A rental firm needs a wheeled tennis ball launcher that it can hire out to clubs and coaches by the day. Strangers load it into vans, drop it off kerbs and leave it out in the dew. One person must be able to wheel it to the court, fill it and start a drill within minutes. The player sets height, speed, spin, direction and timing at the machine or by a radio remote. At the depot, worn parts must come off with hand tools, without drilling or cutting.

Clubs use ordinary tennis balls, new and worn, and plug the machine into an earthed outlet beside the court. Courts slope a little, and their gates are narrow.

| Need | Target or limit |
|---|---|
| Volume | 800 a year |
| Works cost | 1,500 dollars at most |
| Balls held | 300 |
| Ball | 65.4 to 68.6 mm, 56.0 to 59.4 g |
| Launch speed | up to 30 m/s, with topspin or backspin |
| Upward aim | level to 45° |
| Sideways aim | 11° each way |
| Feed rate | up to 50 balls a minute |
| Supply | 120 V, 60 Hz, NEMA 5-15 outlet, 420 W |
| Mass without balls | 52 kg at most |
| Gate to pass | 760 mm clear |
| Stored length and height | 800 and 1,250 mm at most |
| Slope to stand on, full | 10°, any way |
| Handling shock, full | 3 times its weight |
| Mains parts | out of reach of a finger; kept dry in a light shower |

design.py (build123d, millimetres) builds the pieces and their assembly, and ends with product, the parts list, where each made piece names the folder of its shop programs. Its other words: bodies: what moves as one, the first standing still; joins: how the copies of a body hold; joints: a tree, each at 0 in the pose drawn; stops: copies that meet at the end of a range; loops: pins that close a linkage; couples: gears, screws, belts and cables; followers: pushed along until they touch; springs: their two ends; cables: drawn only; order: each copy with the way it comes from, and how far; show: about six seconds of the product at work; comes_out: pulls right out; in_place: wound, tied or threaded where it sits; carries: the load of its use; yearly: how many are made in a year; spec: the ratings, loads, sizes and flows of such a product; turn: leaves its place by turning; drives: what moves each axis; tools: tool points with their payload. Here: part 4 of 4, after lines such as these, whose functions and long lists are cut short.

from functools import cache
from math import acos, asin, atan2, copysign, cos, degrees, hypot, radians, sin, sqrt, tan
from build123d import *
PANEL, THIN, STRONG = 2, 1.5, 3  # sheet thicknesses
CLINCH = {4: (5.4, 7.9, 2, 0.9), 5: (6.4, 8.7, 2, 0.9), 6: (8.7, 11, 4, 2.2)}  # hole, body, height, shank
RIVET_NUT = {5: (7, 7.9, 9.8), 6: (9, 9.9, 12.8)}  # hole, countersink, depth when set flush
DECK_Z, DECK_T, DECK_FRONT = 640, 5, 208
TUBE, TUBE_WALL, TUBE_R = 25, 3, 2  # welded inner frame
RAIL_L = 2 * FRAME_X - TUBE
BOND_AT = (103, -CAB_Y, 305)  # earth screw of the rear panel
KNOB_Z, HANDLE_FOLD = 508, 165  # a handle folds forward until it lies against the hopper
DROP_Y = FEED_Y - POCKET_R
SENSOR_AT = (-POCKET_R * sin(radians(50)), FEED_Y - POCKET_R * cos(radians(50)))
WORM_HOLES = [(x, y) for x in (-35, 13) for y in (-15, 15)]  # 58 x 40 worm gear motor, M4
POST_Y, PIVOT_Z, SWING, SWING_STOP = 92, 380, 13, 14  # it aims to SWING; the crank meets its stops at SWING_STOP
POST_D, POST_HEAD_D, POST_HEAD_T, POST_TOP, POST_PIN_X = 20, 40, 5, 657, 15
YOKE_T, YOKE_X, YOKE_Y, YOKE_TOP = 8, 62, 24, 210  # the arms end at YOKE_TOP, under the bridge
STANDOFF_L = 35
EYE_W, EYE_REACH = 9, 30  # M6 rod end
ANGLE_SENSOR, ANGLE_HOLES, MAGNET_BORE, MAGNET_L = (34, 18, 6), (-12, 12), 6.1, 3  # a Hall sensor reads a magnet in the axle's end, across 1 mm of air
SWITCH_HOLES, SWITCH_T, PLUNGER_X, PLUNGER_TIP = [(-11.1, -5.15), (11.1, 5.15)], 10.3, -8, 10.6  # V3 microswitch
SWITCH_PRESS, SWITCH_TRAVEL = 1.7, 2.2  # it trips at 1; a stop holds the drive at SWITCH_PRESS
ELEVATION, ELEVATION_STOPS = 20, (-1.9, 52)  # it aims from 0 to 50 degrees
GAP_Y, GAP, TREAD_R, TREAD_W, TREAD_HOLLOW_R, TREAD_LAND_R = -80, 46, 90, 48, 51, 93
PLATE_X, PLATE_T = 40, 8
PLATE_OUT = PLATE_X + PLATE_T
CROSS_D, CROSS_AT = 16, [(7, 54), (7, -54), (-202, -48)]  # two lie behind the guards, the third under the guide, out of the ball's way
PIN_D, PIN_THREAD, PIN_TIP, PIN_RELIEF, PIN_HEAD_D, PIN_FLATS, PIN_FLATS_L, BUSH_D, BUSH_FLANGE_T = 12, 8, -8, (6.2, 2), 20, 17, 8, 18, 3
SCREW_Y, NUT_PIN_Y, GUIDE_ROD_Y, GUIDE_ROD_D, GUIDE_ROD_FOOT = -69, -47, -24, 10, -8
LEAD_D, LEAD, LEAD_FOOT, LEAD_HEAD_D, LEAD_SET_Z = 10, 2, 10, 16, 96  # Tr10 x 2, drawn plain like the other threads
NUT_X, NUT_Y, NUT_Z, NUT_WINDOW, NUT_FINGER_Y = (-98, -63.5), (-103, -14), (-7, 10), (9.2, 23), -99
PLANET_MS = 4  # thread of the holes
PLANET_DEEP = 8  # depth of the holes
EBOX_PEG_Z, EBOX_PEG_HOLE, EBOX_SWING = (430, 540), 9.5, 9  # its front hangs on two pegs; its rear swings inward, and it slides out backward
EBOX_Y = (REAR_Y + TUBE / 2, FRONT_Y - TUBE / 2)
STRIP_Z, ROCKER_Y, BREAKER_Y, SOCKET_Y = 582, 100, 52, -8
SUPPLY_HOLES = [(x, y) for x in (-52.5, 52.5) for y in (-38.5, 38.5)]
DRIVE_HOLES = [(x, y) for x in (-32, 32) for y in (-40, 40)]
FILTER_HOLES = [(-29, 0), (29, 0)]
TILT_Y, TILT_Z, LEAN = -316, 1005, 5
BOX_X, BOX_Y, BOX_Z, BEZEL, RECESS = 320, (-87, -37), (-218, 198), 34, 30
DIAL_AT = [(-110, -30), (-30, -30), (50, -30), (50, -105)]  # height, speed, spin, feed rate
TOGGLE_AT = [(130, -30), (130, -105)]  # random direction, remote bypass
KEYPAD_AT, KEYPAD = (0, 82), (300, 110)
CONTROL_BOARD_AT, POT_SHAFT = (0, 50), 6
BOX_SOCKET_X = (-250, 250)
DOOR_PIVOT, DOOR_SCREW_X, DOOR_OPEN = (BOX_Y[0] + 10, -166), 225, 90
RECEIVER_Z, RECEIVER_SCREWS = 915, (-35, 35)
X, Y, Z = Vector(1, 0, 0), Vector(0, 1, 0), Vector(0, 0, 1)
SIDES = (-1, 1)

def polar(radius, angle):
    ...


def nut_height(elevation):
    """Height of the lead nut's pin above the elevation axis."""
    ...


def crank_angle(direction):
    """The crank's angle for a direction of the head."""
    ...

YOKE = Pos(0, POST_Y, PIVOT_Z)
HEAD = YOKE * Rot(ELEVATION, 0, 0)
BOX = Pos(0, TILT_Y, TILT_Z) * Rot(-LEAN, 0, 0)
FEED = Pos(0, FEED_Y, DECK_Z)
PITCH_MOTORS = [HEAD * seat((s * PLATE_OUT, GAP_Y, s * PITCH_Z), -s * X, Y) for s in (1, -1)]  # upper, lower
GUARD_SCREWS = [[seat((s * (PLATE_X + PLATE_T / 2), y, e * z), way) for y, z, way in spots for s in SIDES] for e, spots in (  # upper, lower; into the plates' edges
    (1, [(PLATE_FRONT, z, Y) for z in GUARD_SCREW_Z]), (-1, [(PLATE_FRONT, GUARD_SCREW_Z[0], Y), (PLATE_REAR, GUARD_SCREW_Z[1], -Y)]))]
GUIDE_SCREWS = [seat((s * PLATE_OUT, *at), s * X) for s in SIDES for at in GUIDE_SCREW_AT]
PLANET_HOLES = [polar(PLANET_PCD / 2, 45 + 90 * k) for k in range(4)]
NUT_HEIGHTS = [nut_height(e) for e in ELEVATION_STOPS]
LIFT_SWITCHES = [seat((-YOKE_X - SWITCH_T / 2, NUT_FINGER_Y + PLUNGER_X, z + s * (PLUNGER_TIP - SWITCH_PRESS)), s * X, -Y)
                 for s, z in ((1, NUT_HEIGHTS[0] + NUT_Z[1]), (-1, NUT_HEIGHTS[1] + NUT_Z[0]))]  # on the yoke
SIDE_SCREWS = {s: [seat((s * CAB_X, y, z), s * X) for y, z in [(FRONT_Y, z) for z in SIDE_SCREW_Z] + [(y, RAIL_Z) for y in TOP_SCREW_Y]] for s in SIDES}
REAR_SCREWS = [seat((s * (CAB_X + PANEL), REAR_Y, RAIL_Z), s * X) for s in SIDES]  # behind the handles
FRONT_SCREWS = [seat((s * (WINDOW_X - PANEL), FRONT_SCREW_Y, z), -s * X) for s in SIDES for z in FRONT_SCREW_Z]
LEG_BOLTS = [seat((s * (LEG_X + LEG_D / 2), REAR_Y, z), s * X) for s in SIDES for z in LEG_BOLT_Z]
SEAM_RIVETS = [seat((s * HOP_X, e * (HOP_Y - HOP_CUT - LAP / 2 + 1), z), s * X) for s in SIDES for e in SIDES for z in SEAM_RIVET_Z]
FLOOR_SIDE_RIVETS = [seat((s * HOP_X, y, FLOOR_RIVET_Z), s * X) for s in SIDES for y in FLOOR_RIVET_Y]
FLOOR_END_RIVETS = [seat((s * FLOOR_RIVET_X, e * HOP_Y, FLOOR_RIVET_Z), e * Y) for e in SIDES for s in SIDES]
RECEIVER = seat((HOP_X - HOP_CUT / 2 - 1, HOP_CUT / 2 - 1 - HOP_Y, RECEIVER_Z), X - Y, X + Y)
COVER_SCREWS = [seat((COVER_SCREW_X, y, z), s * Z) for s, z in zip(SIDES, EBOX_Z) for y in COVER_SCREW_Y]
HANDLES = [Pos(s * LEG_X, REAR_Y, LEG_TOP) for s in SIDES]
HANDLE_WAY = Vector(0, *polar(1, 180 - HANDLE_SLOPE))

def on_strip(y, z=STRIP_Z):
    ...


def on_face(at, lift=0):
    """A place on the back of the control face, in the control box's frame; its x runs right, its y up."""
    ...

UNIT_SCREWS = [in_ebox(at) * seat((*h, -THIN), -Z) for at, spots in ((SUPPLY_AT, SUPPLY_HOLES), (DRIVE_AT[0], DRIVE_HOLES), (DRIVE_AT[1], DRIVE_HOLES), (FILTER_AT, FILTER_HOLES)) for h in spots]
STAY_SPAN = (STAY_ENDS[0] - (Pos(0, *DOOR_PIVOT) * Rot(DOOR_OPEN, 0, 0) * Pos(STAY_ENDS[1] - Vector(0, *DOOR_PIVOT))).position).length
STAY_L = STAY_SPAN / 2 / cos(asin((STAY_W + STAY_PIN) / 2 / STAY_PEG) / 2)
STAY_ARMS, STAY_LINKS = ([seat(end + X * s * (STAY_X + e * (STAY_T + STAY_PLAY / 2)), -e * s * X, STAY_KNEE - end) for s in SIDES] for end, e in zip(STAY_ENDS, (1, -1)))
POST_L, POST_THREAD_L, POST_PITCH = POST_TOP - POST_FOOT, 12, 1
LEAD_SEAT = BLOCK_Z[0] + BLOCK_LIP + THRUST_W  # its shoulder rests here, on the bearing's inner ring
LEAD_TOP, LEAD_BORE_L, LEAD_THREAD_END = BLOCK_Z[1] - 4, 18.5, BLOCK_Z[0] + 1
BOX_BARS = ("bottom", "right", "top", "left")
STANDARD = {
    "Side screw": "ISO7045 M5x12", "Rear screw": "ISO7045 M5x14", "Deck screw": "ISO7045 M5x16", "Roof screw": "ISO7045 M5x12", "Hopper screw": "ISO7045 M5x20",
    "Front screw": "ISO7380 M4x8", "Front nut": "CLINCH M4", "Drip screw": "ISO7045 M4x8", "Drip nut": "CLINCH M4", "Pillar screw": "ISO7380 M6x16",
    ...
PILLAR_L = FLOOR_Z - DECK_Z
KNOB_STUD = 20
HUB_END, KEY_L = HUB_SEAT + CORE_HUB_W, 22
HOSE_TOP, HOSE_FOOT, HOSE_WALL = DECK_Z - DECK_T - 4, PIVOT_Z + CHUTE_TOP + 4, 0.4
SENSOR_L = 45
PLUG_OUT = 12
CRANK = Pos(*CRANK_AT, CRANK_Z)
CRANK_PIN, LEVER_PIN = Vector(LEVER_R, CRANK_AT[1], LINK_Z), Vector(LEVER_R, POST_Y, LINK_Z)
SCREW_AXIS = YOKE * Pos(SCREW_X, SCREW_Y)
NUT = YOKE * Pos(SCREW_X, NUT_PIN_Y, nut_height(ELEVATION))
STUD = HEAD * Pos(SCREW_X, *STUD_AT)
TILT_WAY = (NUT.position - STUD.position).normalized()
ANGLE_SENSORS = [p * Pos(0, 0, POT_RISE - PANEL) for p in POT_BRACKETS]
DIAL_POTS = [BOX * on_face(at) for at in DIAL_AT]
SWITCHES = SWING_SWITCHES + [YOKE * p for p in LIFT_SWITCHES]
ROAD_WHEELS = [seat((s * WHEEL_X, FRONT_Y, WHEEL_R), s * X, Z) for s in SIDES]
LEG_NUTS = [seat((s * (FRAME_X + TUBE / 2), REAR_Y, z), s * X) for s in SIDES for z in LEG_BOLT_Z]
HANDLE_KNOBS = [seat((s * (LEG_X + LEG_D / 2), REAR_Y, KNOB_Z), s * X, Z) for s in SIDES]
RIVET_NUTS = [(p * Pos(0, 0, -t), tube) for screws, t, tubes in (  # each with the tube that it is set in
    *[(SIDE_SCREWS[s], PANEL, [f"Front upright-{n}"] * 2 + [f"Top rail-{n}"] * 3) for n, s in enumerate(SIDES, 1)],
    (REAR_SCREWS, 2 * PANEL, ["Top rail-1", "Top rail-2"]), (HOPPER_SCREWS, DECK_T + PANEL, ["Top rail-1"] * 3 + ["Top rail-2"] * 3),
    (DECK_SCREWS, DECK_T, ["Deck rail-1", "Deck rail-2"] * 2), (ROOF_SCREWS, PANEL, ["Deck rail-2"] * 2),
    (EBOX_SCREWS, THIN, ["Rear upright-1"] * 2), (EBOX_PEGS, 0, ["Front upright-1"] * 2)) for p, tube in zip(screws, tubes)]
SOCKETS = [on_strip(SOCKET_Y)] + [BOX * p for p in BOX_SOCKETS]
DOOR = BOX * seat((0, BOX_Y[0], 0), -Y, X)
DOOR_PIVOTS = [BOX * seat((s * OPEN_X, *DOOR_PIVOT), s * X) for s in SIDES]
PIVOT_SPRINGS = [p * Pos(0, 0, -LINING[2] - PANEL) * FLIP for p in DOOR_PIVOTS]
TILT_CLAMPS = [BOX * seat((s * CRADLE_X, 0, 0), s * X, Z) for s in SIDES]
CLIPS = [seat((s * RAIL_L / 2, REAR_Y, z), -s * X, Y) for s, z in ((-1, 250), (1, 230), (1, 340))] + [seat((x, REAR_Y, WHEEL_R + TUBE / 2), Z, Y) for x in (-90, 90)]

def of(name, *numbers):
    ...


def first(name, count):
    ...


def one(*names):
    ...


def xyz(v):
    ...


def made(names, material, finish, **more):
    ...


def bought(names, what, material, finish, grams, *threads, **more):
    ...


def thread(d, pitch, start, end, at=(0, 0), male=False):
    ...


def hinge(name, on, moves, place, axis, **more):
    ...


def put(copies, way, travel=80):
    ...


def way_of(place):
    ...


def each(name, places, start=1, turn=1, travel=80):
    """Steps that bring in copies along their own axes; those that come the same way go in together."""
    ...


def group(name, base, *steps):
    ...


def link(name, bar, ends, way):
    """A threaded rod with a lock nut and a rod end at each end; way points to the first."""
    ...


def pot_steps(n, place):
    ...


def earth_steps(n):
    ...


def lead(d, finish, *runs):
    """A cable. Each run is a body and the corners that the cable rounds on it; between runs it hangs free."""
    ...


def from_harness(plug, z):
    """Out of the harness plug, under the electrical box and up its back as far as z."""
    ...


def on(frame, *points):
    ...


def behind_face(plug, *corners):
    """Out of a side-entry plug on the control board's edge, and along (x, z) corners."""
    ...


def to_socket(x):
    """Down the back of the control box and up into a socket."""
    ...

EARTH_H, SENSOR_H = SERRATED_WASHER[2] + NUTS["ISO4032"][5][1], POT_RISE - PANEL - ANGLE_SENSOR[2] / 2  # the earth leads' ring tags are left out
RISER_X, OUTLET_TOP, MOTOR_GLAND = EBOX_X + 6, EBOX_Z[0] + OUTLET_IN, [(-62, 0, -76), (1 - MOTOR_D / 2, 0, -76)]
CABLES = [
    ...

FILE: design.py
    lead(3, "grey", ("yoke", *on(YOKE * LIFT_SWITCHES[0], (21.8, 1.5), (45, 1.5)), *on(YOKE * LIFT_SWITCHES[1], (45, 1.5), (21.8, 1.5)))),
    lead(3, "grey", ("frame", *from_harness("elevation pot", 597), (RISER_X, 116, 597), (-88, 114, 606)), ("yoke", *on(YOKE, (-30, 18, 222), (70, 18, 222), (70, 18, 90), (YOKE_X + SENSOR_H, 24, 40), (YOKE_X + SENSOR_H, 24, 0), (YOKE_X + SENSOR_H, ANGLE_SENSOR[1] / 2, 0)))),
    lead(2.4, "green", ("frame", (BOND_AT[0], -233, BOND_AT[2] - 2.5), (BOND_AT[0] + 20, -225, 250)), ("frame", (132, -160, 170), (132, -140, 170)), ("head", *on(HEAD, (PLATE_OUT + 30, *CROSS_AT[2]), (PLATE_OUT + 3, *CROSS_AT[2])))),  # earths the head
    # the two coiled cables are drawn plain
    lead(5, "black", ("frame", on_strip(SOCKET_Y) * Pos(0, 0, PLUG_OUT), (-213, SOCKET_Y, STRIP_Z), (-207, SOCKET_Y, 620), (-193, -90, 620), (-192, -205, 634), (-170, -236, 634), (-176, -262, 636), (-238, -288, 692), (-238, -290, TILT_Z - 75)), ("control box", *to_socket(BOX_SOCKET_X[0]))),
    lead(5, "black", ("frame", *on(RECEIVER, (-12, 0, 20), (-12, 0, 34))), ("control box", *to_socket(BOX_SOCKET_X[1]))),
    *[lead(3, "grey", ("control box", *behind_face(plug, (x, z + CONTROL_BOARD_AT[1]), (x, -178)), BOX * Pos(x, sum(BOX_Y) / 2 + 6, BOX_Z[0] + 18))) for plug, x, z in (("base", BOX_SOCKET_X[0], 0), ("receiver", BOX_SOCKET_X[1], 11))],
    *[lead(3, "grey", ("control box", *behind_face(plug, (x + step, -8), (x + step, z - 16.5), (x + copysign(6, step), z - 16.5)))) for plug, (x, z), step in zip(("height", "speed", "spin", "feed rate"), DIAL_AT, (22, 22, -22, 24))],
    *[lead(2, "grey", ("control box", *behind_face(plug, (x + step, 20), (x + step, z), (x + copysign(6.5, step), z)))) for plug, (x, z), step in zip(("random", "bypass"), TOGGLE_AT, (-30, -20))],
    lead(1, "grey", ("control box", *behind_face("keypad", (KEYPAD_AT[0] + 90, KEYPAD_AT[1])), BOX * on_face((KEYPAD_AT[0] + 90, KEYPAD_AT[1]), PANEL))),
]

SHEET, BAR, EXTRUDED, STEEL = "aluminium 5052-H32", "aluminium 6061-T6", "aluminium 6063-T6", "free-cutting steel 11SMnPb30"
GREEN, BLACK, BARE = "#0a8a45 paint", "#262626 paint", "aluminium"
WORM_FEED, WORM_SWING = (f"worm gear motor 24 V 0.6 A, {output}, 58 x 40, shaft 8 x 15" for output in ("18 rpm, 3 N m", "30 rpm, 1.8 N m"))
PLANET = "planetary gear motor 42 mm, 24 V, 420 rpm, 0.8 N m"
PITCHER = "permanent-magnet DC motor 90 V 150 W with a thermal cut-out, 3600 rpm, 0.4 N m, square flange, shaft 12.7"
ROD_END, MICROSWITCH = "female rod end M6, right-hand, bore 6, 6.8 kN", "V3 microswitch with pin plunger and gold contacts, wired normally closed, 30 V 0.1 A"
POT, ROCKER = "rotary potentiometer 16 mm, 10k linear, splined shaft 15, M7", "lit rocker switch 32 x 25, cut-out 30.2 x 22.2, 2-pole, 16 A, 125 V"
ROAD_WHEEL, BREAKER = "utility wheel 254 x 44, plastic centre, rubber tyre, bore 13", "push-button thermal circuit breaker 6 A 250 V, M12 bush"
RIVET, STAY = "blind rivet 4 x 8, dome, aluminium, grip 3 to 5", f"folding flap stay {STAY_SPAN:.0f}, with two pivoting feet"
HEAD_UP = way_of(HEAD)
BOX_FRONT, BOX_UP = way_of(DOOR), way_of(BOX)
HAND = {-1: "left", 1: "right"}
HANDLE = {1: "Left handle-1", 2: "Right handle-1"}
HANDLE_SWING, TILT = (-7.5, HANDLE_FOLD), (-20, 60.7)
CRANK_RANGE, NUT_RANGE = [round(crank_angle(s * SWING_STOP), 2) for s in SIDES], [round(z - nut_height(ELEVATION), 2) for z in NUT_HEIGHTS[::-1]]
KNOB_OUT = 360 * (KNOB_STUD + 1)
SWITCH_WAYS = [-p.y_axis.direction for p in SWITCHES]

product = {
    "name": "Wheeled tennis ball machine",
    "yearly": 800,
    "pieces": {
        **made(("Front upright", "Rear upright", "Top rail", "Deck rail", "Bottom rail", "Collar", "Leg", "Left handle", "Right handle"), EXTRUDED, BARE),
        **made(("Left panel", "Right panel", "Rear panel", "Front panel", "Window roof", "Hopper side", "Hopper front", "Hopper rear", "Hopper floor", "Feed baffle", "Hopper bracket", "Box cradle", "Box back", "Box bottom", "Box right", "Box top", "Box left"), SHEET, GREEN),
        **made(("Control face", "Door", "Door hinge"), SHEET, BLACK),
        **made(("Left arm", "Right arm", "Yoke bridge", "Crank", "Direction plate", "Pot bracket", "Chute side", "Chute back", "Ball guide", "Upper guard", "Lower guard", "Electrical box", "Switch strip", "Drip strip"), SHEET, BARE),
        **made(("Spigot", "Feed hub", "Feed housing", "Post housing", "Inner spacer", "Outer spacer", "Screw block", "Cross spacer"), BAR, BARE),
        **made("Deck", SHEET, BARE, threads=[thread(12, 1, 0, DECK_T, SENSOR_AT)]),
        **made("Motor plate", BAR, BARE, threads=[thread(PIN_THREAD, 1.25, 0, PLATE_T)]),
        **made("Axle", STEEL, "zinc steel"),
        **made("Post", STEEL, "zinc steel", threads=[thread(POST_D, POST_PITCH, POST_L - POST_THREAD_L, POST_L, male=True)]),
        **made("Pivot pin", STEEL, "zinc steel", threads=[thread(PIN_THREAD, 1.25, PIN_TIP, -PIN_RELIEF[1], male=True)]),
        **made("Lead screw", STEEL, "zinc steel", threads=[thread(LEAD_D, LEAD, LEAD_FOOT, LEAD_THREAD_END, male=True)]),
        **made("Lead nut", "acetal (POM)", "white plastic", threads=[thread(LEAD_D, LEAD, *NUT_Z, (0, SCREW_Y - NUT_PIN_Y))]),
        **made("Feed disc", "HDPE", "black plastic"),
        **made("Stirrer", "TPU", "black rubber"),
        **made("Wheel core", "aluminium A380", "grey paint"),  # the primer that bonds the tread
        **made("Tread", "TPU", "#b9b4a0 rubber"),
        **made("Drive board", "FR4", "green plastic"),
        **made("Control board", "FR4", "green plastic"),
        **{name: {"bought": what} for name, what in STANDARD.items()},
        "Door screw": {"bought": STANDARD["Door screw"], "finish": "blackened steel"},
        **bought("Wheel screw", "button head screw M6 x 16 with a locking patch", "steel 10.9", "zinc steel", 4.4, thread(6, 1, 0, -16, male=True)),  # the key carries the torque
        **{f"{name} bearing {side}": {"bought": "BEARING 6004"} for name in ("Post", "Feed") for side in ("outer", "inner")},
        "Screw bearing outer": {"bought": "BEARING 6800"}, "Screw bearing inner": {"bought": "BEARING 6800"},
        **bought("Seam rivet", RIVET, "aluminium", GREEN, 0.7, set=True),
        **bought("Cradle rivet", RIVET, "aluminium", BARE, 0.7, set=True),
        **bought("Floor rivet", "blind rivet 4 x 10, dome, aluminium, grip 5 to 6.5", "aluminium", GREEN, 0.8, set=True),
        **bought("Rivet nut", "knurled blind rivet nut M5 with a small countersunk head, for a 3 mm wall", "steel", "zinc steel", 1.6, thread(5, 0.8, -TUBE_WALL - 1.3, -RIVET_NUT[5][2]), set=True),
        **bought("Leg nut", "knurled blind rivet nut M6 with a small countersunk head, for a 3 mm wall", "steel", "zinc steel", 3.3, thread(6, 1, -TUBE_WALL - 1.3, -RIVET_NUT[6][2]), set=True),
        **bought("Axle spacer", "nylon spacer 13 x 24 x 5.7", "nylon", "white plastic", 2),
        **bought("Wheel centre", ROAD_WHEEL, "PP", "#bdbdbb plastic", 300),
        **bought("Tyre", ROAD_WHEEL, "rubber", "black rubber", 650),
        **bought("Axle cap", "push-on axle cap 1/2 inch, spring steel in a plastic dome", "PP", "black plastic", 7),
        **bought("Foot", "ribbed rubber ferrule for 1 inch tube", "rubber", "black rubber", 30),
        **bought("Grip", "ribbed rubber hand grip for 1 inch tube, 125 long", "rubber", "black rubber", 35),
        **bought("Knob", "three-lobe knob 42 with stud M6 x 20", "PA6", "black plastic", 20, thread(6, 1, 0, -KNOB_STUD, male=True)),
        **bought("Feed motor", WORM_FEED, "zinc alloy", "zinc steel", 390, *[thread(4, 0.7, 0, -6, at) for at in WORM_HOLES]),
        **bought("Feed motor shaft", WORM_FEED, "steel", "steel", 19),
        **bought("Direction motor", WORM_SWING, "zinc alloy", "zinc steel", 390, *[thread(4, 0.7, 0, -6, at) for at in WORM_HOLES]),
        **bought("Direction motor shaft", WORM_SWING, "steel", "steel", 19),

        **bought("Elevation gearbox", PLANET, "steel and zinc", "steel", 290.5, *[thread(PLANET_MS, 0.7, 0, -PLANET_DEEP, at) for at in PLANET_HOLES]),
        **bought("Elevation motor", PLANET, "zinc steel", "grey zinc steel", 340),
        **bought("Elevation motor shaft", PLANET, "steel C45", "steel", 11.8),
        **bought("Pitching motor", PITCHER, "steel", "black paint", 2900),
        **bought("Pitching shaft", PITCHER, "steel", "steel", 125, thread(6, 1, HUB_END - 1, HUB_END - 19)),
        **bought("Key", "square key 1/8 x 1/8 x 22", "steel C45", "steel", 1.7),
        **bought(("Wheel washer", "Pitching motor washer", "Baffle washer"), "heavy washer DIN 6340 M6, 17 x 3", "steel", "zinc steel", 4.6),
        **bought("Floor pillar", "brass hexagon pillar M6 x 65, tapped through", "brass", "nickel", 32, thread(6, 1, 0, PILLAR_L)),
        **bought("Housing washer", "large or penny washer M5, 25 x 1.5, zinc steel", "steel", "zinc steel", 5.5),  # they overlap the upper bearing's outer ring
        **bought("Post pin", "slotted spring pin ISO 8752 4 x 12", "spring steel", "blackened steel", 0.7),
        **bought("Earth washer", "serrated lock washer DIN 6798 A M5, 10 x 0.6", "spring steel", "zinc steel", 0.3),
        **bought("Ball sensor", "optical sensor M12 x 1 with background suppression, cut-off 20 mm, 24 V 20 mA, NPN", "brass", "nickel", 25, thread(12, 1, -0.5, 8 - SENSOR_L, male=True)),
        **bought("Sensor nut", "hex lock nut M12x1, 15 across flats, 2.5 high", "brass", "nickel", 1.7, thread(12, 1, 0, 2.5)),
        **bought("Hose", "thermoplastic rubber stretch hose with a steel helix, bore 82, 90 to 270 long", "rubber", "black rubber", 110, flexible=True),
        **bought("Hose clamp", "worm-drive hose clamp 70 to 90, band 9", "stainless steel", "steel", 24),
        **bought("Post nut", "self-locking bearing nut GUK M20x1, 32 x 9.6", "steel", "zinc steel", 26, thread(POST_D, POST_PITCH, 0, 9.6)),
        **bought("Plate standoff", "male-female hexagon standoff M4 x 35 + 5, 7 across flats", "brass", "nickel", 12, thread(4, 0.7, 0, 10), thread(4, 0.7, STANDOFF_L, STANDOFF_L + DECK_T, male=True)),
        **bought(("Lever spacer", "Stop"), "aluminium round spacer M6 x 8, plain, outside 12", "aluminium", BARE, 1.7),
        **bought("Stud spacer", "aluminium round spacer M6 x 32, plain, outside 12", "aluminium", BARE, 7),
        **bought("Rod end", ROD_END, "steel", "zinc steel", 19.6, thread(6, 1, -EYE_REACH, 12 - EYE_REACH)),
        **bought("Rod end ball", ROD_END, "bearing steel", "chrome", 5.4),
        **bought("Pivot bush", "oil-filled bronze flange bush, bore 12, outside 18, 8 long", "sintered bronze", "bronze", 12),
        **bought("Limit switch", MICROSWITCH, "pbt", "black plastic", 6.1),
        **bought("Switch plunger", MICROSWITCH, "pbt", "red plastic", 0.1),
        **bought("Angle sensor", "sealed touchless Hall angle sensor, 5 V 15 mA, 0.25 to 4.75 V over 60 degrees", "pbt", "black plastic", 8, *[thread(3, 0.5, 0, -ANGLE_SENSOR[2], (x, 0)) for x in ANGLE_HOLES]),
        **bought("Magnet", "neodymium disc magnet 6 x 3, magnetised across its diameter", "NdFeB", "nickel", 0.6),
        **bought("Potentiometer", POT, "steel", "zinc steel", 6.5, thread(7, 0.75, 1, 7, male=True)),
        **bought("Potentiometer shaft", POT, "aluminium", BARE, 1.6),
        **bought("Potentiometer nut", "panel nut M7x0.75", "brass", "nickel", 0.8, thread(7, 0.75, 0, 2.5)),
        **bought("Dial knob", "push-on pointer knob 20 x 16 for a 6 mm splined shaft", "ABS", "black plastic", 3),
        **bought("Power supply", "enclosed power supply 24 V 108 W, 4.5 A, 129 x 97 x 30", "aluminium", BARE, 340, *[thread(3, 0.5, 0, 3, at) for at in SUPPLY_HOLES]),
        **bought("Speed drive", "DC motor speed controller, 120 V AC in, 0 to 90 V 3 A out, timed current-limit trip; isolated 0 to 5 V input, run input and fault output", "aluminium", BARE, 230, *[thread(3, 0.5, 0, 4, at) for at in DRIVE_HOLES]),
        **bought("Mains filter", "mains EMI filter 250 V 6 A", "steel", "steel", 70, *[thread(3, 0.5, 0, 3, at) for at in FILTER_HOLES]),
        **bought("Harness socket", "keyed snap-in panel socket with shrouded contacts, 4.2 mm pitch, 22 ways, 250 V 6 A", "nylon", "white plastic", 9),
        **bought("Harness plug", "keyed latching cable plug, 4.2 mm pitch, 22 ways, 250 V 6 A", "nylon", "white plastic", 9),
        **bought("Motor socket", "keyed snap-in panel socket with shrouded contacts, 4.2 mm pitch, 4 ways, 250 V 8 A", "nylon", "white plastic", 2.5),
        **bought("Motor plug", "keyed latching cable plug, 4.2 mm pitch, 4 ways, 250 V 8 A", "nylon", "white plastic", 2),
        **bought("Deck grommet", "rubber grommet for a 10 mm hole, 10 x 5, 5 mm panel", "rubber", "black rubber", 1),
        **bought("Cable clip", "self-adhesive cable clip 19 x 19 for a 6 mm cable", "nylon", "white plastic", 0.8),
        **bought("Power switch", ROCKER, "pa66", "black plastic", 12),
        **bought("Power rocker", ROCKER, "pc", "#301010 plastic", 4),
        **bought("Breaker", BREAKER, "pa66", "black plastic", 16, thread(12, 1, 0, 6, male=True)),
        **bought("Breaker nut", "panel nut M12x1, 14 across flats", "brass", "nickel", 1.2, thread(12, 1, 0, 2.5)),
        **bought("Socket", "snap-in modular panel socket 6P6C, 50 V 1.5 A", "ABS", "black plastic", 5),
        **bought("Control plug", "modular plug 6P6C with boot", "PC", "black plastic", 2),
        **bought("Cord gland", "snap-in right-angle strain relief bush for 8.4 mm cord, 16 mm hole", "nylon", "black plastic", 7),
        **bought("Mains plug", "NEMA mains plug 5-15P on a short cord SJT 16/3, 125 V 13 A", "pvc", "black plastic", 27),
        **bought("Orange tie", "cable tie 4.8 x 200, orange nylon", "nylon", "orange plastic", 1),
        **bought("Cable tie", "cable tie 4.8 x 200, black nylon", "nylon", "black plastic", 1),
        **bought("Toggle switch", "miniature toggle switch, M6 bush, SPDT, 3 A 250 V", "brass", "nickel", 4, thread(6, 0.75, 0, 5, male=True)),
        **bought("Toggle nut", "panel nut M6x0.75, 8 across flats", "brass", "nickel", 0.4, thread(6, 0.75, 0, 1.6)),
        **bought("Keypad", "self-adhesive membrane keypad, 11 keys, 5 V", "PET", "#3a3a3a plastic", 35),
        **bought("Tilt nut", "self-clinching nut M6 with a knurled shank 2.2 long, for 3 mm sheet", "steel", "zinc steel", 2.6, thread(6, 1, -CLINCH[6][3], CLINCH[6][2])),
        **bought("Friction washer", "self-adhesive fabric-reinforced rubber washer 28 x 6.4 x 1.6", "rubber", "black rubber", 1.2),  # a knob's 1250 N on each holds 15 N m in all
        **bought("Pivot lining", "moulded friction washer 16 x 5.3 x 1", "phenolic laminate", "#3a3128 plastic", 0.3),  # the pair holds 1.6 N m
        **bought("Disc spring", "disc spring DIN 2093 A, 10 x 5.2 x 0.5, 325 N", "spring steel 51CrV4", "blackened steel", 0.2),
        **bought("Stay foot", STAY, "stainless steel 304", "stainless steel", 15),
        **bought("Stay arm", STAY, "stainless steel 304", "stainless steel", 39),
        **bought("Stay link", STAY, "stainless steel 304", "stainless steel", 34),
        **bought("Balls", "a hopper load of orange tennis balls", "felt", "#ff9a1f felt", 17000, prop=True),
        **bought("Receiver", "radio and phone receiver 5 V 0.5 W in its case, with antenna", "ABS", "#20283c plastic", 90, *[thread(4, 0.7, 0, 8, (0, y)) for y in RECEIVER_SCREWS]),
    },
    "bodies": {
        "frame": first("Front upright", 2),
        "disc": one("Feed motor shaft", "Feed hub", "Hub set screw", "Feed disc", "Stirrer") + first("Disc screw", 4) + first("Feed bearing inner", 2),
        "yoke": one("Yoke bridge", "Left arm", "Right arm", "Post", "Post nut", "Post pin", "Lever spacer", "Lever screw", "Magnet", "Chute back", "Screw block", "Screw bearing outer", "Elevation gearbox", "Elevation motor", "Guide rod")
        + first("Post bearing inner", 2) + first("Inner spacer", 2) + first("Block screw", 2) + first("Elevation motor screw", 4) + first("Pivot bush", 2)
        + ["Rod end ball-2", "Pot bracket-2", "Angle sensor-2", "Stop-3", "Stop screw-3", "Collar-2", "Hose clamp-2"] + of("Pot bracket screw", 3, 4) + of("Sensor screw", 3, 4) + of("Limit switch", 3, 4) + of("Switch screw", 5, 6, 7, 8)
        + first("Chute side", 2) + first("Chute standoff", 3) + first("Chute screw", 3),
        "crank": one("Direction motor shaft", "Crank", "Crank set screw", "Crank washer", "Crank screw", "Rod end ball"),
        "direction link": ["Direction rod-1"] + of("Rod end", 1, 2) + of("Rod nut", 1, 2),
        "lead screw": one("Lead screw", "Lead set screw", "Elevation motor shaft", "Screw bearing inner"),
        "nut": ["Lead nut-1", "Nut screw-1", "Rod end ball-3"],
        "tilt link": ["Tilt rod-1"] + of("Rod end", 3, 4) + of("Rod nut", 3, 4),
        "head": one("Upper guard", "Lower guard", "Ball guide", "Stud spacer", "Stud screw") + ["Rod end ball-4", "Magnet-2"] + first("Motor plate", 2) + first("Cross spacer", 3) + first("Cross screw", 6)
        + first("Pitching motor", 2) + first("Pitching motor screw", 8) + first("Pitching motor washer", 8) + first("Guard screw", 8) + first("Guide screw", 4) + first("Guide nut", 4) + first("Pivot pin", 2),
        **{body: [f"{name}-{n}" for name in ("Pitching shaft", "Key", "Wheel core", "Tread", "Wheel washer", "Wheel screw")] for n, body in ((1, "upper wheel"), (2, "lower wheel"))},
        **{f"plunger {n}": [f"Switch plunger-{n}"] for n in (1, 2, 3, 4)},
        **{f"{HAND[s]} {body}": [f"{name}-{n}" for name in names] for n, s in enumerate(SIDES, 1) for body, names in (("wheel", ("Wheel centre", "Tyre")), ("knob", ("Knob",)), ("stay arm", ("Stay arm",)), ("stay link", ("Stay link",)))},
        **{f"{HAND[s]} handle": [HANDLE[n], f"Grip-{n}"] for n, s in enumerate(SIDES, 1)},
        "control box": one("Box back", "Box bottom", "Box right", "Box top", "Box left", "Box cradle", "Control board", "Control face", "Keypad") + first("Tilt nut", 2) + first("Friction washer", 2) + of("Knob", 3, 4) + first("Cradle rivet", 4)
        + first("Face standoff", 8) + first("Face screw", 8) + of("Board standoff", 5, 6, 7, 8) + of("Board screw", 5, 6, 7, 8) + first("Potentiometer", 4) + first("Potentiometer nut", 4)
        + first("Toggle switch", 2) + first("Toggle nut", 2) + of("Socket", 2, 3) + of("Control plug", 2, 3) + first("Door pivot nut", 2) + first("Pivot lining", 2) + first("Disc spring", 2) + first("Door pivot", 2)
        + first("Stay foot", 2) + first("Stay screw", 4) + first("Stay nut", 4),
        "door": one("Door", "Door hinge") + first("Door nut", 2) + first("Door screw", 2) + of("Stay foot", 3, 4),
        **{f"dial {n}": [f"Dial knob-{n}", f"Potentiometer shaft-{n}"] for n in (1, 2, 3, 4)},
        "rocker": ["Power rocker-1"],
    },
    "joins": [
        *[[f"Top rail-{n}", other, "weld"] for n in (1, 2) for other in (f"Front upright-{n}", f"Rear upright-{n}", "Deck rail-1", "Deck rail-2")],
        *[[f"Bottom rail-{n}", post, "weld"] for n, posts in enumerate((first("Front upright", 2), one("Front upright", "Rear upright"), first("Rear upright", 2), ["Front upright-2", "Rear upright-2"]), 1) for post in posts],
        ["Left arm-1", "Yoke bridge-1", "weld"], ["Right arm-1", "Yoke bridge-1", "weld"], ["Pivot bush-1", "Left arm-1", "press"], ["Pivot bush-2", "Right arm-1", "press"],
        *[[f"Box {a}-1", f"Box {b}-1", "weld"] for a, b in zip(BOX_BARS * 2, BOX_BARS[1:] + BOX_BARS[:1] + ("back",) * 4)],
        ["Collar-1", "Deck-1", "weld"], ["Collar-2", "Chute back-1", "weld"], *[[copy, "Chute back-1", "weld"] for copy in first("Chute side", 2)],
        *[[copy, "Chute side-1", "press"] for copy in first("Chute standoff", 3)], *[[copy, "Ball guide-1", "press"] for copy in first("Guide nut", 4)],
        ["Hose clamp-1", "Hose-1", "clamp"], *[[f"Hose clamp-{n}", f"Collar-{n}", "clamp"] for n in (1, 2)],  # each clamp squeezes the hose onto its collar; the hose belongs to two bodies
        *[[f"Rivet nut-{n}", tube, "crimp"] for n, (_, tube) in enumerate(RIVET_NUTS, 1)], *[[f"Leg nut-{n}", f"Rear upright-{(n + 1) // 2}", "crimp"] for n in (1, 2, 3, 4)],
        *[[f"Front nut-{n}", "Left panel-1" if n < 4 else "Right panel-1", "press"] for n in range(1, 7)], *[[copy, "Hopper side-1", "press"] for copy in first("Drip nut", 2)],
        *[[copy, "Door-1", "glue"] for copy in of("Stay foot", 3, 4)], *[[copy, "Control face-1", "press"] for copy in first("Stay nut", 4)], *[[copy, "Box cradle-1", "glue"] for copy in first("Friction washer", 2)],
        *[[f"{a}-{n}", b if b[-1].isdigit() else f"{b}-{n}", "press"] for n in (1, 2) for a, b in (
            ("Foot", "Leg"), ("Grip", HANDLE[n]), ("Axle cap", "Axle-1"), ("Post bearing outer", "Post housing-1"), ("Post bearing inner", "Post-1"), ("Feed bearing outer", "Feed housing-1"), ("Feed bearing inner", "Feed hub-1"),
            ("Tilt nut", "Box cradle-1"), ("Door nut", "Door hinge-1"))],
        ["Door pivot nut-1", "Box left-1", "press"], ["Door pivot nut-2", "Box right-1", "press"],
        *[[f"Tread-{n}", f"Wheel core-{n}", "overmould"] for n in (1, 2)],
        ["Stirrer-1", "Feed hub-1", "press"], ["Post pin-1", "Post-1", "press"], ["Magnet-1", "Post-1", "glue"], ["Magnet-2", "Pivot pin-2", "glue"],
        ["Screw bearing outer-1", "Screw block-1", "press"], ["Screw bearing inner-1", "Lead screw-1", "press"], ["Guide rod-1", "Screw block-1", "press"],
        *[[copy, "Electrical box-1", "press"] for copy in first("Strip nut", 4) + first("Board standoff", 4)],
        *[[copy, "Box back-1", "press"] for copy in first("Face standoff", 8) + of("Board standoff", 5, 6, 7, 8)],
        *[[f"Dial knob-{n}", f"Potentiometer shaft-{n}", "press"] for n in (1, 2, 3, 4)],
        *[[f"{kind} plug-{n}", f"{kind} socket-{n}", "snap"] for kind, n in (("Harness", 1), ("Motor", 1), ("Motor", 2))], ["Deck grommet-1", "Deck-1", "snap"],
        *[[f"Cable clip-{n}", tube, "glue"] for n, tube in enumerate(of("Rear upright", 1, 2, 2) + of("Bottom rail", 3, 3), 1)],
        *[[copy, "Switch strip-1", "snap"] for copy in one("Power switch", "Socket", "Cord gland", "Harness socket") + first("Motor socket", 2)],
        *[[copy, "Box bottom-1", "snap"] for copy in of("Socket", 2, 3)],
        *[[f"Control plug-{n}", f"Socket-{n}", "snap"] for n in (1, 2, 3)],
        ["Balls-1", "Hopper floor-1", "rests"], ["Keypad-1", "Control face-1", "glue"], ["Orange tie-1", "Leg-1", "tie"], ["Orange tie-1", "Mains plug-1", "tie"], ["Cable tie-1", "Leg-1", "tie"],
    ],
    "joints": [
        hinge("feed", "frame", "disc", FEED.position, Z),
        hinge("direction", "frame", "yoke", YOKE.position, Z, range=[-SWING_STOP, SWING_STOP]),
        hinge("crank", "frame", "crank", CRANK.position, Z, range=CRANK_RANGE),
        hinge("direction link", "crank", "direction link", CRANK_PIN, Z),
        hinge("elevation", "yoke", "head", YOKE.position, X, range=[e - ELEVATION for e in ELEVATION_STOPS]),
        {"name": "nut", "type": "slide", "on": "yoke", "moves": "nut", "at": xyz(NUT.position), "axis": xyz(Z), "range": NUT_RANGE},
        hinge("tilt link", "nut", "tilt link", NUT.position, X),
        hinge("lead screw", "yoke", "lead screw", (SCREW_AXIS * Pos(0, 0, LEAD_SEAT)).position, Z),
        *[hinge(name, "head", name, (p * Pos(0, 0, PLATE_OUT)).position, -way_of(p)) for name, p in zip(("upper wheel", "lower wheel"), PITCH_MOTORS)],
        *[{"name": f"plunger {n}", "type": "slide", "on": "frame" if n < 3 else "yoke", "moves": f"plunger {n}", "at": xyz((p * Pos(PLUNGER_X, PLUNGER_TIP)).position), "axis": xyz(way), "range": [0, SWITCH_TRAVEL]}
          for n, (p, way) in enumerate(zip(SWITCHES, SWITCH_WAYS), 1)],
        *[hinge(f"{HAND[s]} wheel", "frame", f"{HAND[s]} wheel", p.position, -X) for s, p in zip(SIDES, ROAD_WHEELS)],
        *[{"name": f"{HAND[s]} knob", "type": "screw", "on": "frame", "moves": f"{HAND[s]} knob", "at": xyz(p.position), "axis": xyz(s * X), "pitch": 1, "range": [0, KNOB_OUT], "comes_out": True} for s, p in zip(SIDES, HANDLE_KNOBS)],
        *[hinge(f"{HAND[s]} handle", "frame", f"{HAND[s]} handle", p.position + Z * 40, s * Z, range=list(HANDLE_SWING), after={f"{HAND[s]} knob": KNOB_OUT}, holds_by=[f"Knob-{n}", HANDLE[n]]) for n, (s, p) in enumerate(zip(SIDES, HANDLES), 1)],
        hinge("box tilt", "frame", "control box", BOX.position, -X, range=list(TILT), holds_by=["Friction washer-1", "Hopper bracket-1"]),
        hinge("door", "control box", "door", DOOR_PIVOTS[0].position, X, range=[0, DOOR_OPEN], after={"box tilt": 0}, holds_by=["Disc spring-1", "Door hinge-1"]),
        *[hinge(f"{HAND[s]} stay arm", "control box", f"{HAND[s]} stay arm", (BOX * p).position, X) for s, p in zip(SIDES, STAY_ARMS)],
        *[hinge(f"{HAND[s]} stay knee", f"{HAND[s]} stay arm", f"{HAND[s]} stay link", (BOX * p * Pos(STAY_L, 0)).position, X) for s, p in zip(SIDES, STAY_ARMS)],
        *[hinge(f"dial {n}", "control box", f"dial {n}", p.position, -BOX_FRONT, range=[-150, 150], holds_by=[f"Potentiometer shaft-{n}", f"Potentiometer-{n}"]) for n, p in enumerate(DIAL_POTS, 1)],
        hinge("power", "frame", "rocker", (on_strip(ROCKER_Y) * Pos(0, 0, 1.1)).position, Z, range=[0, 16], holds_by=["Power rocker-1", "Power switch-1"]),
    ],
    "stops": [
        *[{"joint": "crank", "at": at, "between": ["Crank-1", f"Stop-{n}"]} for n, at in enumerate(CRANK_RANGE, 1)],
        *[{"joint": "nut", "at": at, "between": ["Lead nut-1", other]} for at, other in zip(NUT_RANGE, ("Stop-3", "Screw block-1"))],
        *[{"joint": f"{HAND[s]} handle", "at": at, "between": [HANDLE[n], other]} for n, s in enumerate(SIDES, 1) for at, other in zip(HANDLE_SWING, ("Rear panel-1", f"Hopper side-{n}"))],
        *[{"joint": "box tilt", "at": at, "between": [part, "Hopper rear-1"]} for at, part in zip(TILT, ("Box bottom-1", "Box back-1"))],
        {"joint": "door", "at": 0, "between": ["Door-1", "Box left-1"]}, {"joint": "door", "at": DOOR_OPEN, "between": ["Stay link-1", "Stay arm-1"]},
    ],
    "loops": [
        {"between": ["direction link", "yoke"], "at": xyz(LEVER_PIN), "axis": xyz(Z)},
        {"between": ["tilt link", "head"], "at": xyz(STUD.position), "axis": xyz(X)},
        *[{"between": [f"{HAND[s]} stay link", "door"], "at": xyz((BOX * p).position), "axis": xyz(X)} for s, p in zip(SIDES, STAY_LINKS)],
    ],
    "couples": [{"follows": "lead screw", "drive": "nut", "ratio": -360 / LEAD, "between": ["Lead screw-1", "Lead nut-1"]}],
    "followers": [{"joint": f"plunger {n}", "between": [f"Switch plunger-{n}", "Crank-1" if n < 3 else "Lead nut-1"], "toward": -1} for n in (1, 2, 3, 4)],
    # the hose only follows the swing: 153 between its collars and 65 aside at most, an S of radius 106 whose sides are 104 and 236 long
    "springs": [{"copy": "Hose-1", "from": ["frame", [0, DROP_Y, HOSE_TOP]], "to": ["yoke", [0, DROP_Y, HOSE_FOOT]]}],
    "drives": [
        {"joint": "feed", "by": ["Feed motor-1", "Feed motor shaft-1"], "rated": 3, "peak": 6, "speed": 108},  # about five pockets in six fill: one ball a second, at 1 to 2 N m
        {"joint": "direction", "by": ["Direction motor-1", "Direction motor shaft-1"], "rated": 4.7, "peak": 9.4, "speed": 48},  # 1.8 N m, crank 32, lever 85
        # Held to 2 A, the motor gives 0.55 N m. On the lead screw, at a friction of 0.15 in acetal, that pushes 530 N, of which the guide leaves 420 N.
        # The lever is least in a lob, 39 mm; with the head level, where its weight asks most, it is 50 mm and gives 21 N m. The screw locks itself.
        {"joint": "elevation", "by": ["Elevation gearbox-1", "Elevation motor shaft-1"], "rated": 16, "peak": 21, "speed": 15},
        *[{"joint": name, "by": [f"Pitching motor-{n}", f"Pitching shaft-{n}"], "rated": 0.4, "peak": 0.6, "speed": 21600} for n, name in ((1, "upper wheel"), (2, "lower wheel"))],
    ],
    "tools": [{"on": "Ball guide-1", "at": xyz((HEAD * Pos(0, GAP_Y, 0)).position), "payload_kg": 0.06}],
    "carries": [{"on": ["Hopper floor-1", "Feed disc-1", "Feed baffle-1"], "newtons": 170}],
    "cables": CABLES,
    "order": [
        {"put": one("Front upright", "Rear upright")},
        put("Bottom rail-2", X), put("Top rail-1", Z), put(of("Bottom rail", 1, 3) + first("Deck rail", 2), X),
        put(["Front upright-2", "Rear upright-2"], X), put("Bottom rail-4", X), put("Top rail-2", Z), *each("Rivet nut", [p for p, _ in RIVET_NUTS], travel=20), *each("Leg nut", LEG_NUTS, travel=20),
        put(first("Box peg", 2), -Y, 20), *each("Cable clip", CLIPS, travel=20),
        group("strip", "Switch strip-1", put(one("Power switch", "Power rocker", "Socket", "Cord gland"), -X), put("Breaker-1", X), put("Breaker nut-1", -X), put(["Harness socket-1", *first("Motor socket", 2)], -Z), *earth_steps(3)),
        # the box is wired, with its cord, and shut on the bench; all else plugs in from below
        group("electrics", "Electrical box-1", *each("Strip nut", COVER_SCREWS, turn=-1, travel=20), put(first("Board standoff", 4), X),
              *earth_steps(1), put(one("Power supply", "Mains filter", "Drive board") + first("Speed drive", 2), -X), put(first("Unit screw", len(UNIT_SCREWS)), X),
              put(first("Board screw", 4), -X), put("@strip", -X), *each("Strip screw", COVER_SCREWS)),
        {"put": ["Window roof-1"], "path": [[0, 0, -60], [0, 200, 0]]}, put(first("Roof screw", 2), -Y, 30),
        group("direction drive", "Direction plate-1", put(one("Direction motor", "Direction motor shaft"), Z), put(first("Direction motor screw", 4), -Z), put("Crank-1", -Z), put("Crank set screw-1", -Y),
              *[put([f"Limit switch-{n}", f"Switch plunger-{n}"], -Z) for n in (1, 2)], put(first("Switch screw", 4), -Z), put(first("Stop", 2), -Z), put(first("Stop screw", 2), -Z)),
        group("deck", "Deck-1", put("Collar-1", -Z), put("Deck grommet-1", Z), put(one("Feed motor", "Feed motor shaft"), -Z), put(first("Feed motor screw", 4), Z), put("Ball sensor-1", -Z), put("Sensor nut-1", -Z),
              put("Post housing-1", Z), put(one("Post bearing outer", "Post bearing inner"), Z), put(["Outer spacer-1", "Inner spacer-2"], Z), put(["Post bearing outer-2", "Post bearing inner-2"], Z),
              put(first("Housing washer", 4), Z), put(first("Housing screw", 4), Z), put(first("Floor pillar", 4), Z), put(first("Pillar screw", 4), -Z),
              put(first("Plate standoff", 4), -Z), put("@direction drive", -Z), put(first("Direction plate screw", 4), -Z)),
        put("@deck", Z, 120), put(first("Deck screw", 4), Z),
        link("tilt link", "Tilt rod-1", (3, 4), TILT_WAY),
        group("nut", "Lead nut-1", put("@tilt link", -Z), put("Nut screw-1", -X)),
        group("elevation drive", "Screw block-1", put("Guide rod-1", -Z), put(one("Screw bearing outer", "Screw bearing inner"), Z), put("Lead screw-1", Z, 130), put(one("Elevation gearbox", "Elevation motor", "Elevation motor shaft"), Z),
              put(first("Elevation motor screw", 4), -Z), put("Lead set screw-1", -X), put("@nut", -Z, 100)),
        group("yoke", "Yoke bridge-1", put(one("Left arm", "Right arm"), -Z), put("Pivot bush-1", -X, 20), put("Pivot bush-2", X, 20), put("Post-1", -Z), put("Magnet-1", Z), put("Post pin-1", Z), put("Inner spacer-1", Z),
              put("@elevation drive", -X), put(first("Block screw", 2), -X), *[put([f"Limit switch-{n}", f"Switch plunger-{n}"], -X) for n in (3, 4)], put(of("Switch screw", 5, 6, 7, 8), -X), put("Stop-3", -X), put("Stop screw-3", -X)),
        {"put": ["@yoke"], "path": [[0, 0, -110], [0, -450, 0]]}, put("Post nut-1", Z),
        *[group(f"pot {n}", f"Pot bracket-{n}", put(f"Angle sensor-{n}", -way_of(p), 15), put(of("Sensor screw", 2 * n - 1, 2 * n), way_of(p))) for n, p in enumerate(ANGLE_SENSORS, 1)],
        put("@pot 1", Z), put(first("Pot bracket screw", 2), Z),
        link("direction link", "Direction rod-1", (1, 2), -Y),
        put(one("Crank washer", "Lever spacer"), -Z), put("@direction link", -Z), put(one("Crank screw", "Lever screw"), -Z),
        *[group(f"wheel {n}", f"Wheel core-{n}", {"put": [f"Tread-{n}"], "in_place": "poured"}) for n in (1, 2)],  # the tread is injected round the core
        *[group(f"plate {n}", f"Motor plate-{3 - n}", put([f"Pitching motor-{n}", f"Pitching shaft-{n}"], -way_of(p)), *[put(of(name, *range(4 * n - 3, 4 * n + 1)), -way_of(p)) for name in ("Pitching motor washer", "Pitching motor screw")],
                put(f"Key-{n}", p.x_axis.direction, 10), put(f"@wheel {n}", way_of(p)), put(f"Wheel washer-{n}", way_of(p)), put(f"Wheel screw-{n}", way_of(p))) for n, p in enumerate(PITCH_MOTORS, 1)],
        group("guide", "Ball guide-1", *each("Guide nut", [HEAD * p for p in GUIDE_SCREWS], turn=-1, travel=20)),
        group("head", "@plate 2", put(first("Cross spacer", 3), X), put("@guide", X), put(first("Cross screw", 3) + first("Guide screw", 2), -X), put("Lower guard-1", X, 110),
              put("@plate 1", X, 120), put(of("Cross screw", 4, 5, 6) + of("Guide screw", 3, 4), X), {"put": ["Upper guard-1"], "path": [xyz(HEAD_UP * 2), xyz(HEAD.y_axis.direction * 140)]}, *each("Guard screw", [HEAD * p for screws in GUARD_SCREWS for p in screws])),
        put("@head", -Y, 500), put("Pivot pin-1", -X, 40), put("Pivot pin-2", X, 40), put("Magnet-2", X, 20), put("Stud spacer-1", -Z, 30), put("Stud screw-1", -X),
        put("@pot 2", X, 40), put(of("Pot bracket screw", 3, 4), X),
        group("chute side", "Chute side-1", put(first("Chute standoff", 3), X, 20)),
        group("chute", "Chute back-1", put("@chute side", -X), put("Chute side-2", X), put("Collar-2", Z)), put("@chute", (0, *polar(1, 160)), 200), put(first("Chute screw", 3), -X),
        group("hub", "Feed hub-1", put("Hub set screw-1", -X)),
        # the spindle is pressed together on the bench: the bearings by their outer rings, then the hub, while a tube anvil backs the inner rings through the housing's open foot
        group("feed spindle", "Feed housing-1", *[put([f"Feed bearing outer-{n}", f"Feed bearing inner-{n}"], Z) for n in (1, 2)], put("@hub", Z)),
        put("@feed spindle", Z), put(first("Feed housing screw", 4), Z),  # it slips over the motor's shaft, which centres it; the set screw is tightened last, through the housing
        *[group(f"{HAND[s]} panel", f"{HAND[s].title()} panel-1", put(of("Front nut", 3 * n - 2, 3 * n - 1, 3 * n), s * X, 10)) for n, s in enumerate(SIDES, 1)],
        *[{"put": [f"@{HAND[s]} panel"], "path": [[s * 14, 0, 0], [0, 460, 0]]} for s in SIDES], *each("Side screw", SIDE_SCREWS[-1] + SIDE_SCREWS[1]),
        put("Front panel-1", Y), *each("Front screw", FRONT_SCREWS, travel=20),
        {"put": ["@electrics"], "turn": {"at": [-RAIL_L / 2, EBOX_Y[1] - 2, 0], "axis": [0, 0, 1], "angle": EBOX_SWING}, "from": xyz((*polar(1, EBOX_SWING - 90), 0)), "travel": 480},
        put(first("Box screw", 2), X, 30), {"put": ["Harness plug-1", *first("Motor plug", 2)], "path": [[0, 0, -30], [40, 0, 0], [0, -250, 0]]},
        put("Hose clamp-1", -Z, 30), put("Hose clamp-2", Z, 30), put("Hose-1", -Y, 150),
        group("rear panel", "Rear panel-1", *earth_steps(2)), put("@rear panel", -Y, 100), *each("Rear screw", REAR_SCREWS),
        put("Axle-1", X, 500), *each("Axle spacer", ROAD_WHEELS), *[put([f"Wheel centre-{n}", f"Tyre-{n}"], s * X) for n, s in enumerate(SIDES, 1)], *each("Axle cap", ROAD_WHEELS),
        group("hopper side", "Hopper side-1", put(first("Drip nut", 2), Z, 10), put("Drip strip-1", -Z), put(first("Drip screw", 2), -Z)), put("@hopper side", Z), put("Hopper side-2", Z), put(first("Hopper screw", 6), Z),
        {"put": ["Hopper floor-1"], "path": [[0, 0, 100], [0, 620, 0]]}, put(of("Pillar screw", 5, 6), Z), put("Feed disc-1", Z, 120), put(first("Disc screw", 4), Z),
        put(first("Baffle washer", 2), Z), put("Feed baffle-1", Z), put(of("Pillar screw", 7, 8), Z), put("Stirrer-1", Y, 30),
        group("hopper rear", "Hopper rear-1", put("Hopper bracket-1", -Y), put(first("Bracket screw", 4), -Y), put(first("Bracket nut", 4), Y), put("Receiver-1", way_of(RECEIVER)), put(first("Receiver screw", 2), -way_of(RECEIVER))),
        put("@hopper rear", -Y, 120), put("Hopper front-1", Y, 120), *each("Seam rivet", SEAM_RIVETS), *each("Floor rivet", FLOOR_SIDE_RIVETS + FLOOR_END_RIVETS),
        *[group(f"leg {n}", f"Leg-{n}", put(f"Foot-{n}", -Z), put(f"Spigot-{n}", Z, 320), put(HANDLE[n], Z, 100), put(f"Knob-{n}", s * X), put(f"Grip-{n}", HANDLE_WAY, 140)) for n, s in enumerate(SIDES, 1)],
        *each("Leg washer", LEG_BOLTS), put("@leg 1", -X), put("@leg 2", X), *each("Leg bolt", LEG_BOLTS),
        group("face", "Control face-1", put(first("Stay nut", 4), -BOX_FRONT), put("Keypad-1", BOX_FRONT), *[step for n, p in enumerate(DIAL_POTS, 1) for step in pot_steps(n, p)], put(first("Dial knob", 4), BOX_FRONT), put(first("Toggle switch", 2), -BOX_FRONT), put(first("Toggle nut", 2), BOX_FRONT)),
        group("door", "Door hinge-1", put(first("Door nut", 2), -BOX_FRONT)),
        group("cradle", "Box cradle-1", *each("Tilt nut", TILT_CLAMPS, turn=-1), *each("Friction washer", TILT_CLAMPS)),
        *[group(f"{HAND[s]} bar", f"Box {HAND[s]}-1", put(f"Door pivot nut-{n}", s * X, 10)) for n, s in enumerate(SIDES, 1)],  # clinched before the box is welded
        group("control box", "Box back-1", put("@left bar", -X), put("@right bar", X), put("Box bottom-1", -BOX_UP), put("Box top-1", BOX_UP),
              put(first("Face standoff", 8) + of("Board standoff", 5, 6, 7, 8), -BOX_FRONT), put(of("Socket", 2, 3), -BOX_UP),
              put("@cradle", -BOX_FRONT), put(first("Cradle rivet", 4), -BOX_FRONT), put("Control board-1", BOX_FRONT), put(of("Board screw", 5, 6, 7, 8), BOX_FRONT), put("@face", BOX_FRONT),
              put(first("Face screw", 8), BOX_FRONT),
              put("@door", BOX_FRONT), put(first("Pivot lining", 2), BOX_FRONT), *each("Disc spring", PIVOT_SPRINGS, travel=20), *each("Door pivot", PIVOT_SPRINGS, travel=20),
              *[put([f"Stay arm-{n}", f"Stay link-{n}", *of("Stay foot", n, n + 2)], BOX_FRONT) for n in (1, 2)], put(first("Stay screw", 4), BOX_FRONT), put("Door-1", BOX_FRONT), put(first("Door screw", 2), BOX_FRONT)),
        put("@control box", (Z - Y).normalized(), 120), *each("Knob", TILT_CLAMPS, 3),
        *each("Control plug", SOCKETS, travel=25), put("Mains plug-1", -X), {"put": one("Orange tie", "Cable tie"), "in_place": "tied"},
        put("Balls-1", Z, 420),
    ],
    "show": [
        {"move": {"box tilt": 0, "door": DOOR_OPEN}, "seconds": 0.7},
        {"move": {"box tilt": 25}, "seconds": 0.5},
        {"move": {"dial 2": 120, "upper wheel": 720, "lower wheel": 720}, "seconds": 0.7},
        {"move": {"direction": -SWING, "elevation": -16, "feed": 90, "upper wheel": 2160, "lower wheel": 2160}, "seconds": 1.2},
        {"move": {"direction": SWING, "elevation": 2, "feed": 180, "upper wheel": 3600, "lower wheel": 3600}, "seconds": 1.2},
        {"move": {"direction": 0, "elevation": 14, "feed": 270, "upper wheel": 5040, "lower wheel": 5040}, "seconds": 1},
        {"move": {"box tilt": 0, "door": 0, "elevation": 0, "feed": 360, "upper wheel": 6480, "lower wheel": 6480}, "seconds": 1},
    ],
    "spec": {"grams": 47900, "volts": 120, "watts": 420},
}
